**Uncrewed catamaran survey boat**

**Who and why**
- Small survey firms and water agencies map lakes, harbours and inshore water.
- A crewed launch needs a slipway and cannot reach the shallows.

**On the water**
- Steers itself along survey lines and measures depth.
- Carries 15 kg of customer's equipment on four M8 bolts, 100 x 100 mm, with 24 V and Ethernet.
- Runs for 6 hours at 300 W average propulsion power.
- Holds two survey antennas on 5/8-11 studs, at least 0.9 m apart, with a clear view of the sky.
- Works in 0.5 m of water and lands on gravel.

**Getting there**
- Two people carry it to the bank in modules of at most 30 kg, batteries out.
- At most 85 kg ready to run, without payload.
- No module longer than 2.2 m, to lie in a van.
- Assembled, it passes a 1.3 m gate.
- At most one hand tool to join or part it.

**Safety and environment**
- Thrust can be cut at the boat or by radio, and stops by itself if control fails. Position reports continue.
- Salt water, sun, -5 to 45 °C; assembled at about 20 °C.
- Electronics protected to IP66.

**Making and money**
- 20 boats a year.
- Parts and labour under £15,000 a boat, for a sale price near £30,000.
- The maker is a small sheet-metal and machining shop with two fitters. The budget covers one large tool, up to £12,000.

**Design reasoning**

**What has to float, and what has to be lifted**

I measure y aft from the front cross tube and heights from the forward deck. At the brief's limits the boat weighs 85 kg plus 15 kg of payload. My own budget is 67 kg, though the pieces as sized add up to about 77 kg. I size the flotation for the full 100 kg, or 50 kg a hull. Below the bilge line, 187 mm under the deck, my sections average about 0.028 m² over 1.5 m. That is 42 litres, so the loaded hull floats a little deeper, about 170 mm below the deck.

The hulls stand 710 mm apart and are about 444 mm wide. That gives a beam of 1,154 mm, which leaves room at the gate.

The hull could be laid up in glass fibre, welded in aluminium or rotationally moulded. Forty lay-ups a year would take too much of two fitters' time, and a welded hull has long seams to keep tight. I choose 5 mm HDPE, rotationally moulded. The hull is symmetrical, so one mould makes both sides and the tooling budget is spent once. The stern well has to open from the mould, so its walls draft 3° each way from a waist.

Screws would strip in soft plastic, so deck, handles, bridge and outboards are bolted into sealed, closed-end rivet nuts. Aluminium plates and channels back all of these but the ones round the deck's edge.

**Plastic hulls under a metal bridge**

Loose cross beams would pack smaller, but the crew would have to square them up at the bank, and the steering needs a fixed middle. I weld one bridge instead: a 3.04 mm 5052 plate, two 31.75 mm square 6061 stringers and two flat oval tubes, 830 mm apart. Each stringer is cradled under both tubes and welded to them, so the load does not cross bare sheet.

The front tube works harder, since its two knobs a side also keep the hull from rolling. Take a hull with outboard and batteries, about 35 kg or 340 N, hanging from it alone. At the bridge bolt, 208 mm inside the hull's middle, that is 71 N m. On the 1,070 mm³ or so left beside the bolt hole it gives 66 MPa. Near the welds 6061 loses about half its strength, so slamming has to be tested.

HDPE grows about 0.126 mm per metre and kelvin more than aluminium. Over 830 mm and 25 K that is 2.6 mm. Fixed bolts at both tubes would strain the hull, so two front knobs locate each hull and the single rear knob stands in two slotted acetal bushes that allow 3.8 mm each way. The deck plate is fixed at y 490, and its other screws stand in slots with 2 mm each way along the boat. The farthest is about 510 mm off and needs 1.6 mm.

Two solid rails under the stringers take the payload's M8 bolts. They sit forward, at y 200 and 300, to offset the batteries and outboards aft.

**Holding a line**

Two fixed thrusters could steer by unequal thrust. Stopping one of two 145 N motors gives 145 x 0.355 = 51 N m and loses half the drive; reversing it gives 103 N m and no drive at all. Turning both by 39° gives 290 x sin 39° x 0.625 = 114 N m about the boat's middle, with both still pushing. I steer both.

Designing our own underwater motor housing makes no sense at 40 a year. I buy a 400 W motor pod with its gearbox, and a propeller, and make the leg and mount.

One servo turns both legs through tie rods. Each leg needs about 2.2 N m. At full lock the linkage multiplies by 112 cos 24° / (73 cos 39°) = 1.8, so the servo gives 2 x 2.2 x 1.8 = 8 N m. It is rated at 10 and peaks at 20.

The leg is a ground 6061 tube in two stainless ball bearings, 143 mm apart. Thrust acts 274 mm below the lower bearing, so 40 N m on 1,005 mm³ gives 40 MPa.

The bearings sit in a nylon tilt block, printed and then bored. Printing needs no tool and makes the hollows and curved stop notch in one piece. Nylon swells with water and sun, so tolerance rings keep their grip on the bearings, and the lower bearing floats 1.2 mm against a wave washer.

The outboard must reverse, because nothing else stops the boat, so a 9.525 mm 316 pin locks it down. Full reverse is 145 N x 0.416 m = 60 N m. At 42 mm from the pivot that puts 710 N on the pin at each cheek, or 10 MPa in shear. Bending governs, at an estimated 70 MPa. The cost is that the leg does not kick up when it strikes ground.

**Power, depth and sky**

Six hours at 300 W needs 1,800 Wh. One 915 Wh pack in each hull gives 1,830. Each stands through the deck on a sponge seal under two clamped rods, so it lifts out once two plugs and four knobs are off, though the deck is then open until it goes back, and needs a cover that is not in the model yet. Two 480 Wh service packs, one under each 6 inch hatch, supply 24 V separately, so a stop by key or radio does not silence the boat. A key, the radio stop and a watchdog sit in series with relays that open both motor contactors and cut the servo.

A sounder through the keel would read better, but gravel would find it and the hole could leak. I press it on the unpierced keel through a gel pad, inside the starboard hull. Its spring, about 0.5 N/mm and compressed 42 mm, gives 21 N. It follows as the keel moves.

The antennas sit 1,006 mm apart on a spreader 500 mm above the deck. A fixed mast would be awkward in a van, so this one folds 70° aft on an M8 bolt. Two wire stays pull it upright against a stop.

**Building it and taking it apart**

Most kinds of metal part made here are laser-cut sheet, bent where needed, which suits the shop and needs no tools of its own. Most of the aluminium outside is coated or anodised, but the stern brackets, servo arm and bolt sleeves are bare, as are the trays and backing pieces inside. The screws are 316, and each leg carries a zinc anode.

Backing pieces and foam go into the hull first, then the deck with its wired trays hanging under it. The bridge is welded, coated and fitted out aside, then lowered on. Outboards, tie rods, mast and batteries follow.

Leads between modules part at sealed plugs outside. To part the boat, the crew unplugs these, unties the rope between the bow handles, takes off the tie rods with a 4 mm key and then undoes the six tube knobs.

**Against the brief**

- Payload, 15 kg on 100 x 100 mm M8, with 24 V and Ethernet: met. Each bolt's 37 N, 42 mm from a stringer's middle, puts 1.6 N m on the rail; on the 297 mm³ beside the hole that is 5 MPa. The boat trims by the stern, an estimated 1.8°.
- Six hours at 300 W: missed with cold or aged packs, to be tested with new ones. New, warm packs give 1,830 / 300 = 6.1 hours from full to empty, so cold or aged ones will fall short. Each hull needs a larger pack, sized on what it still holds when cold and old, at a cost in weight. It has to grow downward, as the deck round it is full.
- Antennas: spacing met, 1,006 mm. The pads have 16.5 mm holes for the 5/8-11 studs, but the studs themselves have still to be added to the model. The thin radio whip rises 189 mm above the spreader, about 230 mm from the starboard antenna, so the view of the sky is to be tested.
- Half a metre of water: to be tested. The skegs should draw about 0.37 m with the trim, and the runners a little more.
- Landing on gravel: missed under its own power. The skegs hang 175 mm below the keels, so someone must wade in and raise the outboards first. A fixed runner ahead of each outboard, reaching deeper than its skeg, must take the ground instead; its strength and drag have to be worked out. Whoever wades in also stands beside propellers that the autopilot can start, so each needs a cage that keeps hands and feet out, at some loss of thrust; its fixing to the bought pod and its room to steer and tilt have to be worked out. The model below has no runners, cages or larger packs yet, and all of them must be in it before release.
- Measuring depth: signal loss through the keel is to be tested.
- Modules under 30 kg: to be weighed. I expect about 25 kg for the port hull with its outboard, before its runner and cage.
- Under 85 kg: to be weighed, about 77 kg expected before the larger packs, runners and cages. Of the 8 kg left, packs half as large again would take 6, as each weighs 6 kg now, so the runners, cages, antenna studs and added position receiver must together keep within 2 kg, or weight must come off elsewhere.
- Van: met, about 1.9 m from bow to skeg with the outboard raised; 1.6 m with it down.
- Gate: met, 1,154 mm.
- One hand tool: met, the 4 mm key, though the tie rods' screws need fresh thread lock each time.
- Steering along lines and the stop functions: provided for, to be tested afloat.
- Position reports after a stop: missed if the autopilot itself fails, since the satellite dome and the radio both work through it. A position receiver wired to the computer, which can report through the router, must be added.
- Temperature: to be tested. Along the boat the joints allow for 25 K each way. Across it, the outermost deck screws, 198 mm from the hull's middle, need 0.6 mm. Holes 6 mm wide would leave 0.5, so the deck's are 6.4 mm wide and leave 0.7. The electronics, and a hull in full sun, are untried too.
- Salt water and sun: not shown. The stern brackets, servo arm and bolt sleeves are bare against 316 screws, so they must be anodised or insulated from them, and the hull's HDPE needs a UV-stabilised grade.
- IP66: missed by the propulsion packs, the rest to be tested. The packs are sold to IP67, and a 7 or 8 covers immersion but not jets, so the larger ones must be rated IP66 as well. For the same reason the satellite dome, servo, contactors, lights, dome camera, white box, vents and plugs outside are bought to IP66 as well as IP67 or IP68; a dome with only IPX7 would leave out dust too. The control modules inside the hulls are bought to IP66 or IP67, and the service packs rely on the hull and deck seals.
- Cost: not costed. Parts and labour have to be priced against £15,000, and the hull mould quoted against £12,000. The single hull mould, bought pods, flat sheet parts and printed tilt block serve it.

Three weak spots remain. The front tube has yet to prove itself in a slam. A hard grounding goes straight into the leg and its pin, so the runners must be sized for a strike under way as well. The foam in the hull ends is reserve buoyancy, but I have not shown that it holds up a flooded hull; that has to be worked out before release.

design.py (build123d, millimetres) builds the pieces and their assembly, and ends with product, the parts list, where each made piece names the folder of its shop programs. Its other words: bodies: what moves as one, the first standing still; joins: how the copies of a body hold; joints: a tree, each at 0 in the pose drawn; stops: copies that meet at the end of a range; loops: pins that close a linkage; couples: gears, screws, belts and cables; followers: pushed along until they touch; springs: their two ends; cables: drawn only; order: each copy with the way it comes from, and how far; show: about six seconds of the product at work; carries: the load of its use; yearly: how many are made in a year; spec: the ratings, loads, sizes and flows of such a product; drives: what moves each axis; tools: tool points with their payload; balances: it walks, flies, swims or balances. Part 1 of 4:

FILE: design.py
import functools
import math

from build123d import *

# Catamaran survey vessel. x runs to port, y aft from the front cross tube; heights are from the top of the forward deck.

SHEET, TRAY_SHEET, PLATE, THICK_PLATE = 3.04, 2.28, 4.76, 6.35
SHEET_BEND, TRAY_BEND, PLATE_BEND = 4, 3, 6  # inside radii
CLEAR = {3: 3.4, 4: 4.5, 5: 5.5, 6: 6.6, 8: 9}
WASHER, PIVOT_HOLE = 1.6, 8.2
DECK = 520  # above the skeg tips
HULL_X = 355

# Hull: half-breadth, length and height of each line, from the stem aft
HULL_WALL, GARBOARD_R = 5, 10
OUTER_EDGES, INNER_EDGES = (6, 6, 5), (2.5, 2.2, 3)  # radii along deck and keel, under the well, round the transom
LINES = {
    "top": [(0, -220, 10), (44, -204, 10), (80, -163, 10), (113, -110, 10), (151, -40, 10), (195, 70, 10), (216, 190, 10), (218, 340, 10), (208, 560, 10), (186, 800, 10), (162, 1020, 10), (146, 1340, 10)],
    "shoulder": [(0, -238, -66), (47, -220, -66), (86, -174, -66), (119, -116, -64), (156, -41, -60), (198, 70, -54), (218, 190, -46), (220, 340, -42), (211, 560, -44), (191, 800, -56), (170, 1020, -65), (156, 1340, -75)],
    "knuckle": [(0, -249, -142), (48, -230, -142), (89, -181, -140), (122, -121, -136), (159, -42, -128), (199, 70, -114), (219, 190, -102), (221, 340, -96), (212, 560, -100), (193, 800, -118), (174, 1020, -138), (162, 1340, -160)],
    "bilge": [(0, -247, -177), (35, -233, -177), (70, -186, -180), (103, -123, -183), (143, -42, -187), (180, 70, -188), (195, 190, -187), (198, 340, -187), (193, 560, -189), (180, 800, -194), (164, 1020, -197), (152, 1340, -195)],
    "chine": [(0, -242, -209), (20, -234, -210), (43, -189, -215), (74, -125, -225), (116, -42, -238), (148, 70, -255), (162, 190, -268), (166, 340, -275), (163, 560, -275), (153, 800, -265), (140, 1020, -250), (132, 1340, -222)],
    "garboard": [(0, -236, -228), (12, -228, -229), (22, -188, -237), (28, -125, -254), (31, -42, -278), (32, 70, -302), (32, 190, -318), (32, 340, -325), (32, 560, -322), (32, 800, -305), (32, 1020, -280), (32, 1340, -240)],
    "keel": [(0, -222, -380), (9, -215, -380), (13, -180, -380), (14, -125, -380), (15, -42, -380), (16, 70, -380), (16, 190, -380), (16, 340, -380), (16, 560, -380), (16, 800, -380), (16, 1020, -380), (16, 1340, -380)],
}
STRAKES = [("top", "shoulder", "knuckle"), ("knuckle", "bilge", "chine"), ("chine", "garboard"), ("garboard", "keel")]
KINK_Y, DECK_FALL, KINK_R = 510, 4, 200  # the deck falls aft of the kink
GASKET, GASKET_GAP = 2.4, 1.6  # closed-cell foam, as sold and as squeezed
HULL_TOP = -SHEET - GASKET_GAP
TUBE_W, TUBE_H, TUBE_R, TUBE_WALL, TUBE_TOP = 50.8, 19.05, 9, 2, 7  # flat oval cross tubes
TUBE_SEAT = TUBE_TOP - TUBE_H - GASKET_GAP  # the tube stands on the flanges of two rivet nuts
KEEL_Z = -345
HORN_Y, HORN_FALL = 1030, 18
STEP_Y, STEP_Z, STEP_SLOPE, STEP_R, STEP_CENTRE, STEP_LEAN = -70, -47, 5.7, 365, 280, 25  # the foredeck lies a step below the tube
WELL_W, WELL_Y, WELL_R = 170, 1049, 25  # the stern is forked round the outboard; sizes at the well's waist
WELL_WAIST, WELL_DRAFT = -131, 3  # the mould parts at the waist, and the well opens both ways from it
TRANSOM_Y, TRANSOM_Z, TRANSOM_RAKE = 1312, -132, 26
DRAIN_Y, DRAIN_Z, DRAIN_BOSS, DRAIN_RECESS, DRAIN_SINK, DRAIN_THREAD, DRAIN_FLANGE = -248, -183, 52, 42, 4, 22, 3
SOUNDER_Y, SOUNDER_D, SOUNDER_H, SOUNDER_STEM, GEL_D, GEL, GEL_SET = 357, 36, 24, 12, 30, 10, 9  # in-hull sounder; its coupling pad as sold and as squeezed
STEM_GUIDE, GUIDE_FLANGE, GUIDE_SPIGOT, GUIDE_RELIEF = (19, 12.3, 72), (28, 4), (18, 10), (15.8, 2)  # the sounder's guide: tube, bore and length, then diameters and lengths
SOUNDER_SPRING, SOUNDER_DROP = (1.6, 24, 10, 120), 8  # wire, outside, coils and free length; how far the sounder drops when the deck is lifted
# Sealed rivet nuts as set: body, flange, bulge and its height, length behind the grip
RIVET_NUTS = {5: (7.1, 11, 11, 1.5, 14), 6: (9.1, 16, 13, 2, 16), 8: (11.1, 17, 16, 2, 16)}
INSERT_FLANGE, BACKED_GRIP = RIVET_NUTS[5][1], HULL_WALL + TRAY_SHEET
BACKING_PLATE, BACKING_CHANNEL = (36, 12), (36, 21, 15)  # width, the channel's depth, and length beyond each hole
HANDLE_PITCH, HANDLE_W, HANDLE_H, HANDLE_FOOT = 112, 24, 42, 11
BOW_HANDLE, STERN_HANDLE = -86, (128, 208)
KNOB_X = 107
SLEEVE_D, SLEEVE_GRIP = 12.5, 0.06  # sleeves in the tubes
CLINCH_HOLE, CLINCH_SHANK, CLINCH_THREAD = 5.4, 1.4, 7.1  # closed-end self-clinching nut M4

# Deck plates
PLATE_FRONT, PLATE_AFT, PLATE_HALF, PLATE_WIDEST, PLATE_SWEEP, PLATE_CORNERS = 56, 1012, 210, 280, 4500, (70, 15)
SCREW_EDGE, RIM, OPENING_AFT = 12, 36, 802
FIXED_Y, GROWTH, SPREAD = 490, 2, 0.7  # the plate is fixed along the boat at this pair of screws; in its other holes the hull grows so far each way along, and in all but the mount bolts' so far across
SIDE_SCREWS = (190, 270, 350, 430, 490, 585, 665, 745, 825, 905, 990)
END_SCREWS = ((40, PLATE_FRONT + SCREW_EDGE), (120, PLATE_FRONT + SCREW_EDGE), (187, 97), (95, PLATE_AFT - SCREW_EDGE))
HATCH_Y, HATCH_FLANGE, HATCH_RING, HATCH_WINDOW, HATCH_THREAD, HATCH_HOLE, HATCH_PCD, HATCH_SCREWS = 295, 230, 204, 174, 162, 174, 217, 8  # 6 inch screw hatch
DOME_AT, DOME_D, DOME_H, DOME_PCD = (-133, 157), 92, 49, 56
GLAND_D, GLAND_H, GLAND_BORE, GLAND_BORES, GLAND_PCD = 72, 18, 7.4, (5, 23), 54
GLAND_AT = {-1: [(137, 149), (129, 456)], 1: [(-137, 149)]}
SEAL_BORES, SEAL_CORD, SEAL_SET = {"Dome": 74, "Gland": 38, "Switch": 28, "Drain": 24}, 2, 1.5  # O-rings under the hull and deck fittings
KEY_AT, KEY_HOLE, KEY_PITCH = [(-126, 473), (-60, 473)], 23, 42
VENT_Y, AERIAL_X, PAYLOAD_X = 790, -32, (60, 90)  # the vent and, to port, the sockets beside it
PACK_Y, PACK_W, PACK_L, PACK_SKIRT, PACK_TOP = 654, 238, 230, 28, 66
PACK_BODY, PACK_DEPTH, PACK_DRAFT, PACK_WELL = (200, 190), 159, 2, (201, 206)
SEAT, SEAT_SET, SEAT_LAP = 8, 5, 6  # soft closed-cell sponge, ASTM D1056 2A1; as sold and as squeezed
PACK_PAD_SET = 5.5  # the pad of the same sponge under the pack, as squeezed
BAR_X, BAR_W, BAR_L, BAR_H, BAR_Y, BAR_SCREW, ROD_PITCH, ROD_W = 147, 22, 180, 14, 660, 50, 130, 14
BAR_BORE, BAR_LAND, BAR_INSERT, BAR_FLANGE = 8, 9.5, 7, (11, 2)
TRAY_HALF, TRAY_FLOOR, TRAY_Y, TRAY_EAR_Y, TRAY_EAR = 135, -223, (118, 497), (215, 395), 28
BRACE, BRACE_LEG, BRACE_FLANGE = (126, 50), 28, 22  # the tray's A-frame: half-widths at the floor and under the deck
PACK_TRAY_HALF, PACK_TRAY_L, STUD_IN, GUIDE_W, GUIDE_FLARE = 105, 176, 20, 90, 3
BEAM_L, BEAM_DEPTH, BEAM_FLANGE, BEAM_STUD_IN, BEAM_PITCH, BEAM_STUD_COUNT = 270, 25, 21, 13.5, 84, 4  # a deck beam before and abaft each pack
FRONT_MODULE, AFT_MODULE_Y, FRONT_PITCH, AFT_PITCH, DOCK_PITCH = (60, 170), 428, 80, 216, 136
PROBE_AT, PROBE_PITCH, EAR = (0, 228), 30, 2
CASE, CASE_WALL, CASE_BOSS, CASE_LID = (200, 130, 80), 3, 8, 12  # sealed computer box
CASE_GLANDS, CASE_SOCKETS = [(75, 52), (-75, 30)], [(-36, -38), (-8, -38), (20, -38), (48, -38)]
CASE_MODULES = {"Computer": ((-38, 0), 104), "Router": ((30, 0), 84), "Converter": ((72, 8), 64)}  # place and pitch of the ears

# Bridge
BRIDGE_TOP, BRIDGE_FRONT, BRIDGE_AFT, BRIDGE_RAMP = 17, -25, 1082, (16, 60)
BRIDGE_EAR, BRIDGE_WAIST, BRIDGE_HALF, FLANGE_Y, FLANGE_DEPTH = 172, (124, 90), 164, 870, (22, 55)
SLOT_W, SLOT_Y, TIE_HOLE = 41, (435, 912), (62, 715)
STRINGER, STRINGER_WALL, STRINGER_R, STRINGER_X = 31.75, 2, 3, 92  # from the middle of one cross tube to the middle of the other
FRONT_TUBE_L, FRONT_BOLT_X, REAR_TUBE_L, REAR_TUBE_Y, REAR_BOLT_X, REAR_KNOB_X = 984, 147, 536, 830, 132, 238
PAD_W, PAD_SCREW, PAD_LAND, PAD_BORE = 38.1, 17, 6, 10
# The hulls outgrow the bridge by 2.6 between the tubes in 25 K, so the rear knobs stand in slots, which let them move 3.8 each way
SLIDE_SLOT, SLIDE_BODY, SLIDE_FLANGE, SLIDE_GRIP = (8.4, 15.6), (14, 22, 9.4), (24, 32, 4.5), 0.08
RAIL, RAIL_Y, RAIL_PITCH = (19.05, 12.7), 200, 100  # two payload rails under the stringers, with four M8 on a square
COUPLER_Y = {"Trunk coupler": 106, "Supply coupler": 126, "Data coupler": 146}  # the leads from hull to hull part at in-line M12 pairs, clipped under the port stringer
COUPLER_L, COUPLER_RING, COUPLER_GRIP, GRIP_AT, GRIP_L = 84, 16, 14, 20, 16  # as mated; each grip's middle is measured from the joint
CLIP_BASE, CLIP_TAPE, CLIP_W, CLIP_WALL, CLIP_MOUTH, CLIP_DROP = (24, 16, 1.5), 1, 12, 1.4, 12.8, 10
BOX_AT, BOX, BOX_WALL, BOX_LID, BOX_BOSS = (231, 965, 4), (98, 140, 48), 3, 14, 8
BOX_GLAND_Z = 32
BOX_GLANDS = [((-BOX[0] / 2, y, BOX_GLAND_Z), (-1, 0, 0)) for y in (40, -16, 12)] + [((x, -BOX[1] / 2, BOX_GLAND_Z), (0, -1, 0)) for x in (-16, 16)] + [((-BOX[0] / 2, -44, BOX_GLAND_Z), (-1, 0, 0))]
BOX_SOCKETS = {"Control socket": 1, "Trunk socket": 3}  # the leads from the hulls plug in at these ports
SHELF_SCREW_Y, SHELF_SCREW_Z, SHELF_FIX = (BOX_AT[1] - 10, BOX_AT[1] + 55), -11, 30
BOARD, BOARD_HOLES, BOARD_LANDING = (84, 106, 1.6), (76, 98), 28
BOARD_PLUGS = [(x - u * BOARD_LANDING, y - v * BOARD_LANDING) for (x, y, _), (u, v, _) in BOX_GLANDS[:-1]]

# Mast
MAST_Y, MAST_D, MAST_WALL, MAST_FOOT, MAST_TOP, CAP_H = 500, 38.1, 3.175, 5, 518, 4
HEEL, PIVOT_Z, LOCK_R, MAST_FOLD = 25.4, 50, 100, 70
PIVOT_Y = MAST_Y + MAST_D / 2 + HEEL / 2
CHEEK_X, CHEEK_R, WEB_Z = MAST_D / 2 + WASHER, 118, (88, 164)
FOOT_X, FOOT_Y, FOOT_BOLT_X, FOOT_BOLT_Y = 64, (495, 645), 47, (520, 622)
UPPER_Z, UPPER_PAD_X, UPPER_PAD_R, STUD_HOLE = 500, 503, 35, 16.5  # pads for 5/8-11 survey antenna studs
LOWER_Z, LOWER_TIP, LOWER_PAD_R, TAIL_Y, TAIL_HALF = 352, (306, 615), 26, 672, 44
WEB_ROOT, WEB_TIP, UPPER_WEB_L, LOWER_WEB_L = 40, 16, 458, 285
STAY_TOP, STAY_FOOT, STAY_PIN, FORK_GAP = (325, 484, 483), (120, 76, 31), 5, 5.4
LIGHT_Y, LIGHT_Z, LIGHT_W, LAMP_D, LAMP_PCD, LIGHT_POD_Y = 402, 373, 62, 32, 40, 436
FOOT_CAMERA, MAST_CAMERA = (35, 444), (0, 556)

# Outboards
LEG_Y, LEG_D, LEG_WALL, LEG_TOP, LEG_FOOT = 1175, 25.4, 3.175, 58, -358
LEG_SEAT, LEG_SHANK, LEG_STEP = 24.94, 25.34, -150  # ground above and below the step, with room for the anodising
POD_Z, POD_D, POD_BORE, PROP_D, PROP_PITCH, POD_RATIO = -400, 64, 56, 200, 200, 7
MOUNT_HALF, MOUNT_Y, MOUNT_BOLTS, MOUNT_BOLT_Y = 71, (826, 1008), (95.25, 120.65), 915  # Torqeedo Ultralight four-bolt pattern
TILT_Y, TILT_Z, TILT = 1085, 16, 80
LOCK_AT, STOP_AT = (1120, -8), (1113, -36)
LOCK_D, LOCK_HOLE, BLOCK_HOLE = 9.525, 9.7, 9.9  # the lock pin, and its holes in the cheeks and in the block
TILT_SLEEVE, FRICTION_D, FRICTION, FRICTION_SET = (12.7, 2.1, 132), 32, 4, 3.2  # tube, wall and length; rubber washers as sold and as squeezed
TILT_BOLTS = [(TILT_Y, TILT_Z), STOP_AT]
BLOCK_HALF, BLOCK_Z = MOUNT_HALF - PLATE - WASHER, (-58, 20)
BOSS_D, BOSS_FOOT, RIB = 50, -130, 6  # the boss sets the steering bearings apart
BEARING_BORE, BEARING_RING, BEARING_D, BEARING_W, BOSS_BORE, SPACER_H = 25, 28.8, 37, 7, 33, 2  # ball bearing 6805
BALL_D, BALL_CIRCLE, BALL_PLAY = 3.5, 31, 0.03
BEARING_SEAT, TOLERANCE_W, TOLERANCE_GRIP = 39, 6.5, 0.08  # tolerance rings keep their grip on the bearings as the nylon grows and shrinks
END_PLAY = 1.2  # the lower bearing floats on the leg; sun and water lengthen the boss by 0.8 at most
WAVE_WASHER, WAVE_PITCH, WAVE_GRIP = (25.5, 31, 0.4), 14, 0.2  # it takes up that play with 40 to 60 N: bore, outside and strip
HUB, HUB_H, HUB_SCREW, COLLAR_D, COLLAR_H = 48, 22, 17, 44, 16
HUB_Z = BLOCK_Z[1] + SPACER_H
COLLAR_Z = BOSS_FOOT - SPACER_H - END_PLAY - WAVE_WASHER[2] - COLLAR_H
POD_SCREW_Z = LEG_FOOT + 18
ANODE_D, ANODE_H, ANODE_Z, ANODE_GAP, ANODE_SCREW = 48, 14, -324, 1, (18, 7)  # two halves; the place of a screw and of its seat
CONTACTOR, CONTACTOR_PITCH, CONTACTOR_PLUG = (46, 64, 30), 62, (14, 16)  # length and height of its motor plugs
TILLER_BALL, BALL_NECK = (0, -73), 9
SERVO_Y, SERVO_CASE, SERVO_BOLTS, SERVO_HEAD, ARM_Z, ARM_H, ARM_L, ARM_TIP, HORN_PCD = 1034, (30, 52, 85), (24, 68), 9, 33, 10, 112, 34, 20
ROD_D, ROD_THREAD, ROD_CHAMFER, SWIVEL, EYE_L, ROD_IN = 5, 15, 0.6, (36, 64), 27, 10  # the swivel's sleeve lies so far from the inner ball
SWIVEL_JOURNAL = 12
HELM, PIN_PULL, LOCK_PULL = 24, 16, 154

SIDES = (-1, 1)  # starboard, port
BOAT = Pos(0, 0, DECK)
HULLS = [BOAT * Pos(s * HULL_X, 0, 0) for s in SIDES]
AFT = Pos(0, KINK_Y, 0) * Rot(-DECK_FALL, 0, 0)
BASE = (Align.CENTER, Align.CENTER, Align.MIN)
FLIP, CUT = Rot(180, 0, 0), Mode.SUBTRACT


def tan(degrees):
    return math.tan(math.radians(degrees))


def ring(count, pcd, start=0):
    return [(pcd / 2 * math.cos(a), pcd / 2 * math.sin(a)) for k in range(count) for a in [math.radians(start + 360 * k / count)]]


def corners(w, l):
    return [(i * w / 2, j * l / 2) for i in SIDES for j in SIDES]


def pair(pitch):
    return [(s * pitch / 2, 0) for s in SIDES]


def facing(at, way):
    return Plane(at, z_dir=way).location


def on_deck(x, y, z=0):
    """A place on a deck plate; y is measured along the plate."""
    return Pos(x, y, z) if y < KINK_Y else AFT * Pos(x, y - KINK_Y, z)


def deck_height(y, z=0):
    return z / math.cos(math.radians(DECK_FALL)) - (y - KINK_Y) * tan(DECK_FALL)


def plate_half(y):
    return PLATE_HALF - PLATE_SWEEP + math.sqrt(PLATE_SWEEP**2 - (y - PLATE_WIDEST) ** 2)


FOREDECK = Pos(0, STEP_Y, STEP_Z) * Rot(STEP_SLOPE, 0, 0)
HORN = Pos(0, HORN_Y, deck_height(HORN_Y, HULL_TOP)) * Rot(-HORN_FALL, 0, 0)
DRAIN = facing((0, DRAIN_Y + DRAIN_SINK, DRAIN_Z), (0, -1, 0))
HANDLES = [FOREDECK * Pos(0, BOW_HANDLE, 0), *(HORN * Pos(s * STERN_HANDLE[0], STERN_HANDLE[1], 0) for s in SIDES)]
HANDLE_FEET = [h * Pos(0, s * HANDLE_PITCH / 2, 0) for h in HANDLES for s in SIDES]
EDGE_SCREWS = [(s * x, y) for s in SIDES for x, y in (*END_SCREWS, *((round(plate_half(y) - SCREW_EDGE), y) for y in SIDE_SCREWS))]
PAD_X = HULL_X - REAR_KNOB_X
PAD_Y = KINK_Y + (REAR_TUBE_Y - KINK_Y) / math.cos(math.radians(DECK_FALL))
PAD_H = BRIDGE_TOP - SHEET - TUBE_H - SLIDE_FLANGE[2] - deck_height(REAR_TUBE_Y)
PAD_SCREWS = {s: [(s * PAD_X, PAD_Y + j * PAD_SCREW) for j in SIDES] for s in SIDES}
DECK_INSERTS = EDGE_SCREWS + PAD_SCREWS[-1] + PAD_SCREWS[1]
MOUNT_HOLES = [(x, MOUNT_BOLT_Y + y) for x, y in corners(*MOUNT_BOLTS)]
EDGE_INSERTS = [on_deck(x, y, HULL_TOP) for x, y in EDGE_SCREWS]
BACKED_INSERTS = [*(on_deck(x, y, HULL_TOP) for s in SIDES for x, y in PAD_SCREWS[s]), *HANDLE_FEET]
TUBE_INSERTS = [Pos(s * KNOB_X, 0, TUBE_SEAT) for s in SIDES]
MOUNT_INSERTS = [on_deck(x, y, HULL_TOP) for x, y in MOUNT_HOLES]
INSERT_HOLES = {5: EDGE_INSERTS + BACKED_INSERTS, 6: MOUNT_INSERTS, 8: TUBE_INSERTS}
CONTACTOR_SCREWS = [(s * CONTACTOR_PITCH / 2, MOUNT_BOLT_Y) for s in SIDES]
# The middle of each backing plate and channel, on the outer skin
BACKINGS = {
    "Handle backing plate": HANDLES,
    "Pad backing plate": [on_deck(s * PAD_X, PAD_Y, HULL_TOP) for s in SIDES],
    "Bow backing channel": [Pos(0, 0, TUBE_SEAT) * Rot(0, 0, 90)],
    "Stern backing channel": [on_deck(s * MOUNT_BOLTS[0] / 2, MOUNT_BOLT_Y, HULL_TOP) for s in SIDES],
}
# A keeper screw holds each up until its rivet nuts are set; the bow handle's plate has none, and is held by hand through the deck opening
KEEPERS = [place for places in BACKINGS.values() for place in places][1:]
HATCH_HOLES, GLAND_HOLES = ring(HATCH_SCREWS, HATCH_PCD, 180 / HATCH_SCREWS), ring(3, GLAND_PCD, 30)
BAR_SCREWS, KEY_SCREWS = [(s * BAR_X, BAR_Y + j * BAR_SCREW) for s in SIDES for j in SIDES], [(x + s * KEY_PITCH / 2, y) for x, y in KEY_AT for s in SIDES]
DECK_NUTS = {s: [(x, HATCH_Y + y) for x, y in HATCH_HOLES] + [(x + u, y + v) for x, y in GLAND_AT[s] for u, v in GLAND_HOLES] + KEY_SCREWS * (s > 0) + BAR_SCREWS for s in SIDES}
SERVO_NUTS = [(x, SERVO_Y + y) for x, y in corners(*SERVO_BOLTS)]
TRAY_STUDS = [(s * (TRAY_HALF + TRAY_EAR * 0.6), y) for s in SIDES for y in (TRAY_EAR_Y[0] + STUD_IN, TRAY_EAR_Y[1] - STUD_IN)] + [(s * (BRACE[1] - STUD_IN), TRAY_Y[0] - BRACE_FLANGE * 0.6) for s in SIDES]
BRACE_SCREWS = [(s * (BRACE[0] - BRACE_LEG / 2), TRAY_Y[0] + BRACE_FLANGE * 0.7) for s in SIDES]
PACK_STUDS = corners(2 * (PACK_TRAY_HALF + TRAY_EAR * 0.6), PACK_TRAY_L - 2 * STUD_IN)
BEAM_HOLES = [((k - (BEAM_STUD_COUNT - 1) / 2) * BEAM_PITCH, BEAM_STUD_IN) for k in range(BEAM_STUD_COUNT)]
WELL_STUDS = PACK_STUDS + [(x, s * (PACK_WELL[1] / 2 + y)) for s in SIDES for x, y in BEAM_HOLES]
FRONT_MODULES = [(s * FRONT_MODULE[0], FRONT_MODULE[1]) for s in SIDES]
MODULE_SCREWS = [(x + s * pitch / 2, y) for (x, y), pitch in (*((at, FRONT_PITCH) for at in FRONT_MODULES), ((0, AFT_MODULE_Y), AFT_PITCH), ((0, HATCH_Y), DOCK_PITCH), (PROBE_AT, PROBE_PITCH)) for s in SIDES]
TRAY_FIXINGS = MODULE_SCREWS + BRACE_SCREWS
LOWER_SWEEP = math.degrees(math.atan2(LOWER_TIP[1] - MAST_Y, LOWER_TIP[0]))
STAY_RUN = Vector(STAY_TOP) - Vector(STAY_FOOT)
STAY_PLAN = Vector(STAY_RUN.X, 0, math.hypot(STAY_RUN.Y, STAY_RUN.Z))
OUTER_BALL = Vector(HULL_X + TILLER_BALL[0], LEG_Y + TILLER_BALL[1], HUB_Z + HUB_H + THICK_PLATE + BALL_NECK)
INNER_BALL = Vector(ARM_TIP, SERVO_Y + ARM_L, ARM_Z + ARM_H + BALL_NECK)
TIE_L = (OUTER_BALL - INNER_BALL).length - SWIVEL[1] - EYE_L + 2 * ROD_IN


# Features that many pieces share


def outline(points, plane=Plane.XY):
    """A polygon on a plane; a third number rounds that corner."""
    flat = [p[:2] for p in points]
    turning = sum(a[0] * b[1] - a[1] * b[0] for a, b in zip(flat, flat[1:] + flat[:1]))
    with BuildSketch(plane) as s:
        Polygon(*(flat if turning > 0 else flat[::-1]), align=None)
        for p in points:
            if len(p) > 2:
                fillet(s.vertices().sort_by_distance((*p[:2], 0))[0], p[2])
    return s.sketch


def mirrored(points):
    """Half an outline, completed about its second axis."""
    return [*points, *((-p[0], *p[1:]) for p in points[::-1] if p[0])]


def bent(path, thickness, radius, plane):
    """The section of a bent sheet that lies to the right of a path."""
    ways = [(Vector(b) - Vector(a)).normalized() for a, b in zip(path, path[1:])]
    near, far = [], []
    for point, a, b in zip(path, ways[:1] + ways, ways + ways[-1:]):
        other = Vector(point) + Vector(a.Y + b.Y, -a.X - b.X) * thickness / (1 + a.dot(b))
        turn = a.cross(b).Z
        radii = [(), ()] if abs(turn) < 1e-9 else [(radius,), (radius + thickness,)][:: 1 if turn > 0 else -1]
        near.append((*point, *radii[0]))
        far.append((other.X, other.Y, *radii[1]))
    return outline(near + far[::-1], plane)


def turn(points, mode=Mode.ADD):
    revolve(outline(points, Plane.XZ), Axis.Z, mode=mode)


def post(d, z0, z1, places=((0, 0),), mode=Mode.ADD):
    with Locations(*places), Locations((0, 0, z0)):
        Cylinder(d / 2, z1 - z0, align=BASE, mode=mode)


def hole(d, z0, z1, places=((0, 0),)):
    post(d, z0, z1, places, CUT)


def blind_hole(d, depth, core, drilled, places):
    """A tapped hole down from each place, with its tap drill running deeper."""
    hole(d, -depth, 0, places)
    hole(core, -drilled, 0, places)


def slab(w, l, z0, z1, r=0, places=((0, 0),), mode=Mode.ADD):
    face = outline([(x, y, r) if r else (x, y) for x, y in ((-w / 2, -l / 2), (w / 2, -l / 2), (w / 2, l / 2), (-w / 2, l / 2))], Plane.XY.offset(z0))
    with Locations(*places):
        add(extrude(face, z1 - z0, mode=Mode.PRIVATE), mode=mode)


def oblong(w, l, z0, z1, place=(0, 0), mode=Mode.ADD):
    """Round at both ends, and long along y."""
    with BuildSketch(Plane.XY.offset(z0), mode=Mode.PRIVATE) as s, Locations(place):
        SlotOverall(l, w, rotation=90)
    extrude(s.sketch, z1 - z0, mode=mode)


def hexagon(flats, z0, z1, mode=Mode.ADD):
    extrude(outline(ring(6, flats / math.cos(math.pi / 6)), Plane.XY.offset(z0)), z1 - z0, mode=mode)


def tapered(sections, mode=Mode.ADD):
    """Straight lofts through rounded rectangles: width, front, back, height, corner radius."""
    loft([outline(mirrored([(w / 2, y0, r), (w / 2, y1, r)]), Plane.XY.offset(z)) for w, y0, y1, z, r in sections], ruled=True, mode=mode)


# Hull


def hull_lines(wall):
    """The lines of the outer skin, or of the skin that lies a wall inside it."""
    run = [0]
    for a, b in zip(LINES["bilge"], LINES["bilge"][1:]):
        run.append(run[-1] + math.dist(a, b))
    run = [-s for s in run[:0:-1]] + run
    curves = {name: Edge.make_spline([(-x, y, z) for x, y, z in half[:0:-1]] + half, parameters=run) for name, half in LINES.items()}
    if not wall:
        return curves
    fine = [a + (b - a) * k / 3 for a, b in zip(run, run[1:]) for k in range(3)] + run[-1:]
    paths = {name: curve.geom_adaptor() for name, curve in curves.items()}

    def inside(name, s):
        point, normals = Vector(paths[name].Value(s)), []
        for strake in (strake for strake in STRAKES if name in strake):
            q = [Vector(paths[n].Value(s)) for n in strake]
            down = q[1] - q[0] if len(q) == 2 else q[2] - q[0] + (q[0] - q[1] * 2 + q[2]) * 2 * (strake.index(name) - 1)
            normals.append(Vector(paths[name].DN(s, 1)).cross(down).normalized())
        way = (normals[0] + normals[-1]) / (1 + normals[0].dot(normals[-1]))
        if name in ("top", "keel"):
            way = Vector(way.X, way.Y, 0) / (way.X**2 + way.Y**2)
        return point + Vector(way.X, 0 if abs(s) == run[-1] else way.Y, way.Z) * wall

    return {name: Edge.make_spline([inside(name, s) for s in fine], parameters=fine) for name in LINES}


def creases(part, chosen, angle=25):
    """The sharp edges whose middles are chosen."""
    sides = {}
    for face in part.faces():
        for edge in face.edges():
            sides.setdefault(edge, []).append(face)
    return [e for e, f in sides.items() if len(f) == 2 and chosen(e @ 0.5) and f[0].normal_at(e @ 0.5).get_angle(f[1].normal_at(e @ 0.5)) > angle]


@functools.cache
def hull_body(wall=0):
    """The moulded outside, or with a wall the room inside it."""
    lines, stern = hull_lines(wall), LINES["top"][-1][1]
    edge_r, well_r, transom_r = INNER_EDGES if wall else OUTER_EDGES
    faces = [face for strake in STRAKES for face in Shell.make_loft([Wire([lines[name]]) for name in strake]).faces()]
    faces += [Face(Wire([lines[name], Edge.make_line(lines[name] @ 0, lines[name] @ 1)])) for name in ("top", "keel")]
    faces.append(Face(Wire([edge for face in faces for edge in face.edges() if edge.bounding_box().min.Y > stern - 1])))
    horn_z = HORN.position.Z
    profile = [(-280, -62), (-24, TUBE_SEAT, 50), (22, TUBE_SEAT, 40), (52, HULL_TOP, 40), (KINK_Y + HULL_TOP * tan(DECK_FALL / 2), HULL_TOP, KINK_R), (HORN_Y, horn_z, 80),
               (stern + 20, horn_z - (stern + 20 - HORN_Y) * tan(HORN_FALL)), (stern + 20, -218), (1020, -296, 600), (620, KEEL_Z, 1500), (-70, KEEL_Z, 300), (-280, -258)]
    side_view = outline(profile, Plane.YZ)
    if wall:
        side_view = offset(side_view, -wall, kind=Kind.INTERSECTION, mode=Mode.PRIVATE)
    with BuildPart() as step:
        with Locations(FOREDECK * Pos(0, 0, -wall)):
            Box(500, 500, 100, align=BASE)
        foot = STEP_R - wall / math.cos(math.radians(STEP_LEAN)) + 50 * tan(STEP_LEAN)
        with Locations((0, STEP_CENTRE, STEP_Z - 50)):
            Cone(foot, foot - 240 * tan(STEP_LEAN), 240, rotation=(0, 0, 90), align=BASE, mode=CUT)
        fillet(step.edges().filter_by(lambda e: abs((e @ 0.5).X) < 1 and -120 < (e @ 0.5).Y < -60 and (e @ 0.5).Z < -30), 10 + wall)
    with BuildPart() as recess:
        turn([(0, -wall), (DRAIN_RECESS / 2 + wall, -wall, wall + 1), (DRAIN_RECESS / 2 + wall, 20), (0, 20)])
    with BuildPart() as p:
        add(Solid(Shell(faces)).fix())
        fillet(p.edges().sort_by(lambda e: (e @ 0.5 - lines["garboard"] @ 0.5).length)[0], GARBOARD_R + wall)
        extrude(side_view, 300, both=True, mode=Mode.INTERSECT)
        fillet(creases(p.part, lambda m: m.Z > -135 and m.Y < stern - 1), edge_r)
        fillet(creases(p.part, lambda m: m.Z < -250 and m.Y < stern - 1 and abs(m.X) < 31.5 and (m.Y > 0 or m.Z < -260), 35), edge_r)
        add(step.part, mode=CUT)
        fillet(creases(p.part, lambda m: m.Y < 0 and m.Z > -100), edge_r)
        tapered([(WELL_W + 2 * out, WELL_Y - out, stern + 100 + out, WELL_WAIST + z, WELL_R + out) for z in (-200, 0, 200) for out in [wall + abs(z) * tan(WELL_DRAFT)]], CUT)
        for above, radius in ((True, edge_r), (False, well_r)):
            fillet(creases(p.part, lambda m: WELL_Y - wall - 10 < m.Y < stern - 1 and (m.Z > -170) == above and abs(m.X) < WELL_W / 2 + wall + 10), radius)
        with Locations(Pos(0, TRANSOM_Y, TRANSOM_Z) * Rot(-90 - TRANSOM_RAKE, 0, 0) * Pos(0, 0, -wall)):
            Box(500, 500, 200, align=BASE, mode=CUT)
        fillet(p.faces().filter_by(GeomType.PLANE).filter_by(lambda f: f.normal_at().Y > 0.8 and f.center().Y > 1200).edges(), transom_r)
        post(DRAIN_BOSS - 2 * wall, -40, DRAIN_SINK - wall, [DRAIN])
        add(recess.part.moved(DRAIN), mode=CUT)
    return p.part


def deck_outline(inset, aft, radii):
    front = PLATE_FRONT + inset
    with BuildSketch(Plane.XY.offset(20)) as s:
        with BuildLine():
            for side in SIDES:
                ThreePointArc(*[(side * (plate_half(y) - inset), y) for y in (front, PLATE_WIDEST, aft)])
            for y in (front, aft):
                Line((inset - plate_half(y), y), (plate_half(y) - inset, y))
        make_face()
        fillet(s.vertices().group_by(Axis.Y)[0], radii[0])
        fillet(s.vertices().group_by(Axis.Y)[-1], radii[1])
    return s.sketch


def hull_opening():
    return deck_outline(RIM, OPENING_AFT, (40, 40))


def make_hull():
    with BuildPart() as p:
        add(hull_body())
        add(hull_body(HULL_WALL), mode=CUT)  # 5 mm wall
        extrude(hull_opening(), 60, dir=(0, 0, -1), mode=CUT)
        for d, places in INSERT_HOLES.items():
            hole(RIVET_NUTS[d][0], -HULL_WALL - 1, 1, places)
        hole(CLEAR[4], -HULL_WALL - 1, 1, KEEPERS)
        with Locations(*KEEPERS), Locations((0, 0, -2.5)):
            Cone(2, 5, 3, align=BASE, mode=CUT)
        hole(DRAIN_THREAD + 0.5, -HULL_WALL - 1, 1, [DRAIN])
    return p.part


# Buoyancy blocks, wedged in the hull's ends and bedded in sealant under the backing channels: side view, half-width, taper in plan and in section
BOW_FOAM, BOW_FOAM_AT = ([(-150, 62), (-150, -69), (-100, -89), (116, -119), (116, -90), (20, 100.5), (-20, 100.5), (-80, 62)], 122, 18, 3), (0, 0, -140)
STERN_FOAM, STERN_FOAM_AT = ([(-148, 20), (-152, -40), (-35, -122), (142, -105), (145, 73.5), (-45, 86.5)], 155, 0, 8), (0, 895, -140)


def foam_block(side_view, half, plan, lean):
    with BuildPart() as p:
        extrude(outline(side_view, Plane.YZ), 2 * half, both=True)
        for s in SIDES:
            split(bisect_by=Plane((s * half, 0, 0), z_dir=(s, -tan(plan), -tan(lean))), keep=Keep.BOTTOM)
    return p.part


def make_bow_foam():
    return foam_block(*BOW_FOAM)


def make_stern_foam():
    return foam_block(*STERN_FOAM)


def make_insert(d, grip):
    """A closed-end rivet nut, as set. Its bulge closes on the wall however thick it was moulded; its flange takes the screw's preload, and seals on the skin's moulded side."""
    body, flange, bulge, high, tail = RIVET_NUTS[d]
    r, back, end = body / 2, -grip - high, -grip - tail
    with BuildPart() as p:
        turn([(0, end), (r, end, 1), (r, back), (bulge / 2, back, 1), (bulge / 2, -grip), (r, -grip), (r, 0), (flange / 2, 0), (flange / 2, GASKET_GAP), (0, GASKET_GAP)])
        hole(d, end + 1.2, back)
        hole(d + 0.4, back, GASKET_GAP)
    return p.part


def backing_holes(d, pitch):
    hole(RIVET_NUTS[d][0] + 0.1, -TRAY_SHEET, 0, [(0, s * pitch / 2) for s in SIDES])
    hole(CLINCH_HOLE, -TRAY_SHEET, 0)


def backing_plate(pitch):
    """The rivet nuts clamp it behind the hull's wall, over which it spreads their pull."""
    w, end = BACKING_PLATE
    with BuildPart() as p:
        slab(w, pitch + 2 * end, -TRAY_SHEET, 0, end)
        backing_holes(5, pitch)
    return p.part


def make_handle_backing_plate():
    return backing_plate(HANDLE_PITCH)


def make_pad_backing_plate():
    return backing_plate(2 * PAD_SCREW)


def backing_channel(d, pitch):
    """It backs two rivet nuts, and stiffens the skin between them."""
    w, depth, end = BACKING_CHANNEL
    with BuildPart() as p:
        extrude(bent([(-w / 2, -depth), (-w / 2, 0), (w / 2, 0), (w / 2, -depth)], TRAY_SHEET, TRAY_BEND, Plane.XZ), pitch / 2 + end, both=True)
        backing_holes(d, pitch)
    return p.part


def make_bow_backing_channel():
    return backing_channel(8, 2 * KNOB_X)


def make_stern_backing_channel():
    return backing_channel(6, MOUNT_BOLTS[1])


def make_handle():
    a = HANDLE_PITCH / 2
    with BuildPart() as p:
        extrude(outline(mirrored([(a + 9, 0), (a + 7, HANDLE_H - 4, 14), (0, HANDLE_H + 2, 200)]), Plane.YZ), HANDLE_W / 2, both=True)
        extrude(outline(mirrored([(a - 11, -1), (a - 13, HANDLE_H - 10, 10)]), Plane.YZ), HANDLE_W, both=True, mode=CUT)
        feet = [(0, s * a) for s in SIDES]
        slab(16, 26, HANDLE_FOOT, HANDLE_H + 2, 3, [(0, s * (a + 6)) for s in SIDES], CUT)
        hole(CLEAR[5], 0, HANDLE_FOOT, feet)
        hole(INSERT_FLANGE + 0.6, 0, GASKET_GAP, feet)
    return p.part


def make_drain_socket():
    with BuildPart() as p:
        post(32, 0, DRAIN_FLANGE)
        post(DRAIN_THREAD, -12, 0)
        hole(18, -12, DRAIN_FLANGE)
        seal_groove("Drain")
    return p.part


def make_drain_plug():
    with BuildPart() as p:
        turn([(0, -10), (9, -10), (9, 0), (14.5, 0), (14.5, 5, 1.5), (9, 5), (8, 2), (0, 2)])
        slab(17, 3, 2, 5)
    return p.part


NUT_H = 5
SOUNDER_Z, GUIDE_Z = KEEL_Z + HULL_WALL + GEL_SET, TRAY_FLOOR - TRAY_SHEET
STOP_NUT_Z = GUIDE_Z + GUIDE_SPIGOT[1] + SOUNDER_DROP
STEM_TOP, SPRING_FOOT, SPRING_TOP = STOP_NUT_Z + 2 * NUT_H + 2, SOUNDER_Z + SOUNDER_H, GUIDE_Z - GUIDE_FLANGE[1]


def make_sounder():
    """Its stem slides in a guide under the tray, and a spring presses it on the unpierced keel with 21 N. Its rim grips the gel pad through which it sounds."""
    with BuildPart() as p:
        turn([(0, 0), (GEL_D / 2 - 0.3, 0), (GEL_D / 2 - 0.3, -3.5), (GEL_D / 2 + 0.2, -4), (SOUNDER_D / 2, -4), (SOUNDER_D / 2, SOUNDER_H, 4), (0, SOUNDER_H)])
        post(SOUNDER_STEM, SOUNDER_H, STEM_TOP - SOUNDER_Z)
    return p.part


def guide_profile():
    (tube, bore, length), (flange, thick), (spigot, high) = STEM_GUIDE, GUIDE_FLANGE, GUIDE_SPIGOT
    return [(bore / 2, -length), (tube / 2 - 1, -length), (tube / 2, 1 - length), (tube / 2, -thick), (flange / 2, -thick), (flange / 2, 0), (spigot / 2, 0), (spigot / 2, high - 1), (spigot / 2 - 1, high), (bore / 2, high)]


def make_sounder_guide():
    """Its spigot is nutted in the tray's floor; the spring runs on its tube and bears on its flange."""
    d, width = GUIDE_RELIEF
    with BuildPart() as p:
        turn(guide_profile())
        turn([(d / 2, 0), (GUIDE_SPIGOT[0] / 2, 0), (GUIDE_SPIGOT[0] / 2, width), (d / 2, width)], CUT)
    return p.part


def make_sounder_spring():
    wire, outside, _, _ = SOUNDER_SPRING
    with BuildPart() as p:
        post(outside, 0, SPRING_TOP - SPRING_FOOT)
        hole(outside - 2 * wire, 0, SPRING_TOP - SPRING_FOOT)
    return p.part


def make_nylon_nut(d):
    with BuildPart() as p:
        hexagon(d + 5, 0, NUT_H)
        hole(d, 0, NUT_H)
    return p.part


# Deck plates and what they carry


def deck_sheet(top, thickness, radius):
    path = [(PLATE_FRONT - 10, top), (KINK_Y + top * tan(DECK_FALL / 2), top), (PLATE_AFT + 10, deck_height(PLATE_AFT + 10, top))]
    extrude(bent(path, thickness, radius, Plane.YZ), PLATE_HALF + 10, both=True)
    extrude(deck_outline(0, PLATE_AFT, PLATE_CORNERS), 100, dir=(0, 0, -1), mode=Mode.INTERSECT)


def gland_bores(x, y):
    return [(x + u, y + v) for u, v in ring(*GLAND_BORES, 90)]


def deck_plate(side):
    def pierce(d, points):
        hole(d, -SHEET - 1, 1, [on_deck(x, y) for x, y in points])

    def slot(w, l, points, turned=90):
        with BuildPart(mode=Mode.PRIVATE) as punch:
            with BuildSketch(Plane.XY.offset(1)):
                SlotOverall(l, w, rotation=turned)
            extrude(amount=-SHEET - 2)
        with Locations(*(on_deck(x, y) for x, y in points)):
            add(punch.part, mode=CUT)

    with BuildPart() as p:
        deck_sheet(0, SHEET, SHEET_BEND)
        pierce(HATCH_HOLE, [(0, HATCH_Y)])
        pierce(CLINCH_HOLE, DECK_NUTS[side])
        slab(*PACK_WELL, -SHEET - 1, 1, 12, [on_deck(0, PACK_Y)], CUT)
        slot(6, 5 + 2 * SPREAD, [(x, y) for x, y in DECK_INSERTS if y == FIXED_Y], 0)
        slot(5 + 2 * SPREAD, 5 + 2 * GROWTH, [(x, y) for x, y in DECK_INSERTS if y != FIXED_Y])
        slot(CLEAR[6], 6 + 2 * GROWTH, MOUNT_HOLES)
        pierce(5, TRAY_STUDS + [(x, PACK_Y + y) for x, y in WELL_STUDS])
        pierce(12.5, [(0, VENT_Y)])
        pierce(34, GLAND_AT[side])
        if side < 0:
            pierce(20, [DOME_AT])
            pierce(CLEAR[4], [(DOME_AT[0] + u, DOME_AT[1] + v) for u, v in ring(3, DOME_PCD)])
        else:
            pierce(KEY_HOLE, KEY_AT)
            pierce(12.5, [(x, VENT_Y) for x in (AERIAL_X, *PAYLOAD_X)])
    return p.part


def make_starboard_deck_plate():
    return deck_plate(-1)


def make_port_deck_plate():
    return deck_plate(1)


def make_deck_gasket():
    """The flanges of the rivet nuts stand in its holes, and set its squeeze."""
    with BuildPart() as p:
        deck_sheet(HULL_TOP + GASKET, GASKET, KINK_R)
        extrude(hull_opening(), 60, dir=(0, 0, -1), mode=CUT)
        hole(INSERT_FLANGE + 1, -10, 0, [on_deck(x, y) for x, y in DECK_INSERTS])
        hole(RIVET_NUTS[6][1] + 1, -10, 0, [on_deck(x, y) for x, y in MOUNT_HOLES])
    return p.part


def make_pack_seat():
    with BuildPart() as p:
        slab(PACK_W + 2 * SEAT_LAP, PACK_L + 2 * SEAT_LAP, 0, SEAT, 24)
        slab(PACK_WELL[0] + 2, PACK_WELL[1] + 2, 0, SEAT, 13, mode=CUT)
    return p.part


def make_pack_pad():
    with BuildPart() as p:
        slab(PACK_BODY[0] - 30, PACK_BODY[1] - 30, 0, SEAT, 12)
        slab(PACK_BODY[0] - 54, PACK_BODY[1] - 54, 0, SEAT, 6, mode=CUT)
    return p.part


def hanger(half, floor, y0, y1):
    """A channel that hangs under a deck plate by two outward flanges."""
    top, inner = -SHEET, half - TRAY_SHEET
    extrude(bent([(-half - TRAY_EAR, top), (-inner, top), (-inner, floor), (inner, floor), (inner, top), (half + TRAY_EAR, top)], TRAY_SHEET, TRAY_BEND, Plane.XZ.offset(-y1)), y1 - y0)


def make_equipment_tray():
    (y0, y1), (e0, e1), low = TRAY_Y, TRAY_EAR_Y, TRAY_FLOOR + 35
    with BuildPart() as p:
        hanger(TRAY_HALF, TRAY_FLOOR, y0, y1)
        extrude(outline([(y0, TRAY_FLOOR - 10), (y1, TRAY_FLOOR - 10), (y1, low, 10), (e1, -50, 20), (e1, 0), (e0, 0), (e0, -50, 20), (y0, low, 10)], Plane.YZ), 200, both=True, mode=Mode.INTERSECT)
        extrude(outline([(y0 + 45, low, 10), (y1 - 45, low, 10), (e1 - 22, -55, 15), (e0 + 22, -55, 15)], Plane.YZ), 200, both=True, mode=CUT)
        hole(CLEAR[5] + 0.5, -10, 0, TRAY_STUDS)
        hole(CLINCH_HOLE, TRAY_FLOOR - 5, TRAY_FLOOR, TRAY_FIXINGS)
        hole(12.5, TRAY_FLOOR - 5, TRAY_FLOOR, [PROBE_AT])
        hole(GUIDE_SPIGOT[0] + 0.5, TRAY_FLOOR - 5, TRAY_FLOOR, [(0, SOUNDER_Y)])
    return p.part

def make_tray_brace():
    """An A-frame from the tray's floor to the deck, which keeps the tray from swaying."""
    y, (foot, head), knee = TRAY_Y[0], BRACE, TRAY_FLOOR + 20
    with BuildPart() as p:
        extrude(bent([(y + TRAY_SHEET + BRACE_FLANGE, TRAY_FLOOR), (y, TRAY_FLOOR), (y, -SHEET - TRAY_SHEET), (y - BRACE_FLANGE, -SHEET - TRAY_SHEET)], TRAY_SHEET, TRAY_BEND, Plane.YZ), foot, both=True)
        extrude(outline(mirrored([(foot, TRAY_FLOOR - 1), (foot, knee, 20), (head, -25, 20), (head, 0)]), Plane.XZ), 200, both=True, mode=Mode.INTERSECT)
        extrude(outline(mirrored([(foot - BRACE_LEG, TRAY_FLOOR - 1), (foot - BRACE_LEG, knee, 20), (head - BRACE_LEG + 6, -40, 10)]), Plane.XZ), 200, both=True, mode=CUT)
        hole(CLEAR[5] + 0.5, -10, 0, TRAY_STUDS)
        hole(CLEAR[4], TRAY_FLOOR, TRAY_FLOOR + TRAY_SHEET, BRACE_SCREWS)
    return p.part


def make_pack_tray():
    """Flared guides fore and aft reach up to the deck's opening: they lead the pack in, and let it lean as it is lifted by its grip."""
    floor = -PACK_DEPTH - PACK_PAD_SET
    foot, top = PACK_TRAY_L / 2 + TRAY_BEND, -7
    head = foot + (top - floor) * tan(GUIDE_FLARE)
    with BuildPart() as guides:
        extrude(bent([(-head, top), (-foot, floor), (foot, floor), (head, top)], TRAY_SHEET, TRAY_BEND, Plane.YZ), GUIDE_W / 2, both=True)
    with BuildPart() as p:
        hanger(PACK_TRAY_HALF, floor, -PACK_TRAY_L / 2, PACK_TRAY_L / 2)
        extrude(outline(mirrored([(PACK_TRAY_L / 2 - 28, 30 - PACK_DEPTH, 15), (PACK_TRAY_L / 2 - 28, -35, 15)]), Plane.YZ), 200, both=True, mode=CUT)
        add(guides.part)
        hole(CLEAR[5] + 0.5, -10, 0, PACK_STUDS)
    return p.part


def make_deck_beam():
    """An angle along the edge of the pack's opening. It keeps the deck flat under the pack's seal, against the clamps and the outboard's thrust."""
    with BuildPart() as p:
        extrude(bent([(0, -BEAM_DEPTH), (0, 0), (BEAM_FLANGE, 0)], TRAY_SHEET, TRAY_BEND, Plane.YZ), BEAM_L / 2, both=True)
        hole(CLEAR[5] + 0.5, -TRAY_SHEET, 0, BEAM_HOLES)
    return p.part


PACK_SOCKETS = [(0, 44), (-60, 44)]  # for the motor and the throttle, on the aft face
PACK_SOCKET_Y = PACK_L / 2 - 4


def make_propulsion_pack():
    w, l, shoulder = PACK_W, PACK_L / 2, PACK_TOP - 7
    with BuildPart() as p:
        tapered([(PACK_BODY[0] - 2 * inset, inset - PACK_BODY[1] / 2, PACK_BODY[1] / 2 - inset, z, 12) for z in (-PACK_DEPTH, SEAT_SET) for inset in [-z * tan(PACK_DRAFT)]])
        tapered([(w, -l, l, SEAT_SET, 14), (w - 2, 1 - l, l - 1, PACK_SKIRT - 4, 13), (w - 12, 6 - l, l - 6, PACK_SKIRT, 9)])
        tapered([(w - 36, 18 - l, l - 18, PACK_SKIRT, 8), (w - 54, 27 - l, l - 26, shoulder, 7), (w - 70, 62 - l, l - 34, PACK_TOP, 6)])
        extrude(outline([(-l, PACK_SKIRT + 1), (48 - l, PACK_SKIRT + 4, 6), (48 - l, shoulder - 5, 4), (-l, shoulder - 5)], Plane.YZ), 65, both=True, mode=CUT)  # hand grip
        for k in range(3):
            slab(130 - 4 * k, 40 + 17 * k, shoulder - 1 + 2.5 * k, PACK_TOP, 6, [(0, 26 - l + 8.5 * k + 10)], CUT)
        for s in SIDES:
            extrude(outline([(s * 45, PACK_SKIRT), (s * 49, 15), (s * 81, 15), (s * 86, PACK_SKIRT)], Plane.XZ.offset(l)), -2.5, mode=CUT)
        slab(w + 2, ROD_W + 0.6, BAR_H, BAR_H + PLATE + 0.4, places=[(0, BAR_Y - PACK_Y + s * ROD_PITCH / 2) for s in SIDES], mode=CUT)
        post(18, -25, 0, [facing((x, PACK_SOCKET_Y, z), (0, 1, 0)) for x, z in PACK_SOCKETS])
    return p.part


def make_pack_bar():
    with BuildPart() as p:
        slab(BAR_W, BAR_L, 0, BAR_H, 3)
        hole(CLEAR[4], 0, BAR_LAND, [(0, s * BAR_SCREW) for s in SIDES])
        hole(BAR_BORE, BAR_LAND, BAR_H, [(0, s * BAR_SCREW) for s in SIDES])
        hole(BAR_INSERT, 0, BAR_H, [(0, s * ROD_PITCH / 2) for s in SIDES])
        hole(BAR_FLANGE[0] + 0.5, 0, BAR_FLANGE[1], [(0, s * ROD_PITCH / 2) for s in SIDES])
    return p.part


def make_bar_insert():
    """Pressed in from below, so that the knob draws its flange against the bar."""
    with BuildPart() as p:
        post(BAR_INSERT + 0.08, -BAR_H + 0.5, 0)
        post(BAR_FLANGE[0], -BAR_H + 0.5, BAR_FLANGE[1] - BAR_H)
        hole(5, -BAR_H, 0)
    return p.part


def make_pack_rod():
    with BuildPart() as p:
        with BuildSketch():
            SlotCenterToCenter(2 * BAR_X + 4, ROD_W)
            with Locations(*[(s * BAR_X, 0) for s in SIDES]):
                Circle(CLEAR[5] / 2, mode=CUT)
        extrude(amount=PLATE)
    return p.part


def make_tube_pad():
    with BuildPart() as p:
        extrude(outline([(-TUBE_W / 2, 0), (TUBE_W / 2, 0), *((y, PAD_H / math.cos(math.radians(DECK_FALL)) + y * tan(DECK_FALL)) for y in (TUBE_W / 2, -TUBE_W / 2))], Plane.YZ), PAD_W / 2, both=True)
        hole(CLEAR[5], 0, PAD_LAND, [(0, s * PAD_SCREW) for s in SIDES])
        hole(PAD_BORE, PAD_LAND, 30, [(0, s * PAD_SCREW) for s in SIDES])
        hole(8, -5, 30, [Rot(DECK_FALL, 0, 0)])
    return p.part


HATCH_LIP, HATCH_SEAT, HATCH_PANE, HATCH_PITCH = 5, 9, 23, 4
HATCH_SEAL, HATCH_CORD, HATCH_GROOVE = 177, 3, 2.4


def make_hatch_flange():
    r, spigot, bore, seal = HATCH_FLANGE / 2, HATCH_HOLE / 2 - 0.5, HATCH_THREAD / 2, (HATCH_SEAL + HATCH_CORD) / 2
    with BuildPart() as p:
        turn([(bore, -14), (spigot, -14), (spigot, 0), (r, 0), (r, HATCH_LIP, 2), (r - 15, HATCH_LIP), (r - 15, HATCH_SEAT), (bore, HATCH_SEAT)])
        for z in (0, HATCH_SEAT - HATCH_GROOVE):
            turn([(seal - 2, z), (seal + 2, z), (seal + 2, z + HATCH_GROOVE), (seal - 2, z + HATCH_GROOVE)], CUT)
        hole(CLEAR[4], 0, HATCH_LIP, HATCH_HOLES)
    return p.part


def make_hatch_ring():
    r = HATCH_RING / 2
    with BuildPart() as p:
        turn([(74, -10), (HATCH_THREAD / 2, -10), (HATCH_THREAD / 2, HATCH_SEAT), (r, HATCH_SEAT), (r, 28, 6), (HATCH_WINDOW / 2, 28), (HATCH_WINDOW / 2, HATCH_PANE), (74, HATCH_PANE)])
        with PolarLocations(r - 2, 8):
            add(extrude(outline([(-6, HATCH_SEAT + 1), (7, HATCH_SEAT + 1), (7, 30, 5), (-6, 30, 2)], Plane.XZ), 4, both=True, mode=Mode.PRIVATE))
    return p.part


def make_hatch_window():
    with BuildPart() as p:
        turn([(0, 0), (HATCH_WINDOW / 2, 0), (HATCH_WINDOW / 2, 5), (30, 7, 600), (0, 7)])
        turn([(79, 4.5), (80.5, 4.5), (80.5, 8), (79, 8)], CUT)  # the pane's border
    return p.part


def make_o_ring(bore, cord):
    with BuildPart() as p:
        Torus((bore + cord) / 2, cord / 2)
    return p.part


def seal_groove(fitting, depth=SEAL_SET):
    r = (SEAL_BORES[fitting] + SEAL_CORD) / 2
    turn([(r - 1.4, 0), (r + 1.4, 0), (r + 1.4, depth), (r - 1.4, depth)], CUT)


def make_satellite_dome():
    r = DOME_D / 2
    with BuildPart() as p:
        turn([(0, 0), (r - 1, 0), (r, 4), (r, 9), (r - 0.8, 9.5), (r, 10), (r, 23), (r - 0.8, 23.5), (r, 24), (r - 1, DOME_H - 4, 17), (10, DOME_H, 60), (0, DOME_H)])
        post(14, -16, 0)
        hole(4, 0, 9, ring(3, DOME_PCD))
        seal_groove("Dome")
    return p.part


def make_deck_gland():
    r = GLAND_D / 2
    with BuildPart() as p:
        turn([(0, 0), (r, 0), (r - 1, 10, 5), (19, GLAND_H, 8), (0, GLAND_H)])
        hole(GLAND_BORE, 0, GLAND_H, gland_bores(0, 0))
        hole(CLEAR[4], 0, 8, GLAND_HOLES)
        hole(8.5, 8, GLAND_H, GLAND_HOLES)
        seal_groove("Gland")
    return p.part


KEY_STUDS, KEY_FOOT = [(-7, 0), (7, 0)], -52


def make_key_switch():
    with BuildPart() as p:
        with BuildSketch():
            Ellipse(28, 20)
        extrude(amount=5)
        post(KEY_HOLE - 1, -42, 30)
        post(5, KEY_FOOT, -42, KEY_STUDS)
        hole(10, 15, 30)
        hole(CLEAR[4], 0, 5, [(s * KEY_PITCH / 2, 0) for s in SIDES])
        seal_groove("Switch")
    return p.part


def make_key():
    with BuildPart() as p:
        post(9.9, 15, 50)
        extrude(outline([(-32, 43, 3), (12, 43, 3), (16, 62, 3), (-28, 62, 3)], Plane.XZ), 3, both=True)
        extrude(outline(mirrored([(5, 43), (8, 58, 2)]), Plane.XZ), 4.5, both=True)
        hole(3, -4, 4, [facing((-24, 0, 58), (0, 1, 0))])
    return p.part


def make_gland_blank():
    with BuildPart() as p:
        turn([(0, -14), (GLAND_BORE / 2 - 0.3, -14), (GLAND_BORE / 2 + 0.3, -12), (GLAND_BORE / 2 + 0.3, 0), (4.5, 0), (4.5, 1), (0, 1)])
    return p.part


def make_panel_socket(height):
    """With its plug or its cap on."""
    with BuildPart() as p:
        hexagon(17, 0, 3)
        turn([(0, -10), (6, -10), (6, 4), (7.5, 4), (7.5, 14), (5.5, 14), (5.5, height, 1.5), (0, height)])
    return p.part


def make_vent():
    with BuildPart() as p:
        hexagon(17, 0, 3)
        turn([(0, -10), (6, -10), (6, 3), (8, 3), (8, 7, 2), (0, 7)])
    return p.part


# Sealed modules: width, length, height, pitch of the ears and places of the sockets
MODULES = {
    "Autopilot": (200, 110, 55, AFT_PITCH, [(x, y) for y in (-30, 25) for x in (-80, -40, 0, 40, 80)]),
    "Heading sensor": (60, 45, 25, FRONT_PITCH, [(0, 0)]),
    "Radio": (64, 90, 32, FRONT_PITCH, [(0, -25), (0, 25)]),
    "Diode module": (64, 80, 30, FRONT_PITCH, [(-18, -22), (-18, 22), (18, 0)]),
    "Fuse block": (64, 96, 36, FRONT_PITCH, [(x, y) for x in (-18, 18) for y in (-30, 0, 30)] + [(0, 15)]),
    "Computer": (88, 92, 30, CASE_MODULES["Computer"][1], []),
    "Router": (68, 34, 26, CASE_MODULES["Router"][1], []),
    "Converter": (48, 36, 22, CASE_MODULES["Converter"][1], []),
}
SOCKET_H, PLUGGED, CAPPED = 12, 26, 17


def ears(pitch):
    slab(pitch + 12, 16, 0, EAR, 3)
    hole(CLEAR[4], 0, EAR, [(s * pitch / 2, 0) for s in SIDES])


def make_module(name):
    w, l, h, pitch, sockets = MODULES[name]
    with BuildPart() as p:
        ears(pitch)
        slab(w, l, 0, h, 4)
        if sockets:
            post(12, h, h + SOCKET_H, sockets)
        if name == "Computer":
            slab(w, 4, h - 8, h, places=[(0, y) for y in range(-36, 37, 9)], mode=CUT)
    return p.part


SERVICE_PACK, DOCK_H, DOCK_FLOOR, LATCH_Z, DOCK_PLUG = (110, 85, 180), 50, 5, 45, (48, -54)


def make_service_dock():
    w, l, _ = SERVICE_PACK
    with BuildPart() as p:
        ears(DOCK_PITCH)
        slab(w + 8, l + 8, 0, DOCK_H, 12)
        slab(w + 0.4, l + 0.4, DOCK_FLOOR, DOCK_H, 8, mode=CUT)
        post(16, 0, DOCK_H, [DOCK_PLUG])
        for s in SIDES:  # spring latches; their barbs slope 35 degrees, and let go at a pull of about 65 N
            slab(6, 2, 12, DOCK_H, places=[(s * (w / 2 + 2), j * 11) for j in SIDES], mode=CUT)
            extrude(outline([(s * (w / 2 + 0.2), LATCH_Z + 4), (s * (w / 2 - 0.7), LATCH_Z), (s * (w / 2 + 0.2), LATCH_Z - 1.3)], Plane.XZ), 10, both=True)
    return p.part


def make_service_pack():
    w, l, h = SERVICE_PACK
    with BuildPart() as p:
        slab(w, l, 0, h, 8)
        slab(2, 22, LATCH_Z - DOCK_FLOOR - 1.05, LATCH_Z + 1, places=[(s * w / 2, 0) for s in SIDES], mode=CUT)
        extrude(outline(mirrored([(42, h), (38, h + 32, 8)]), Plane.XZ), 7, both=True)
        extrude(outline(mirrored([(33, h), (31, h + 25, 4)]), Plane.XZ), 7, both=True, mode=CUT)
    return p.part
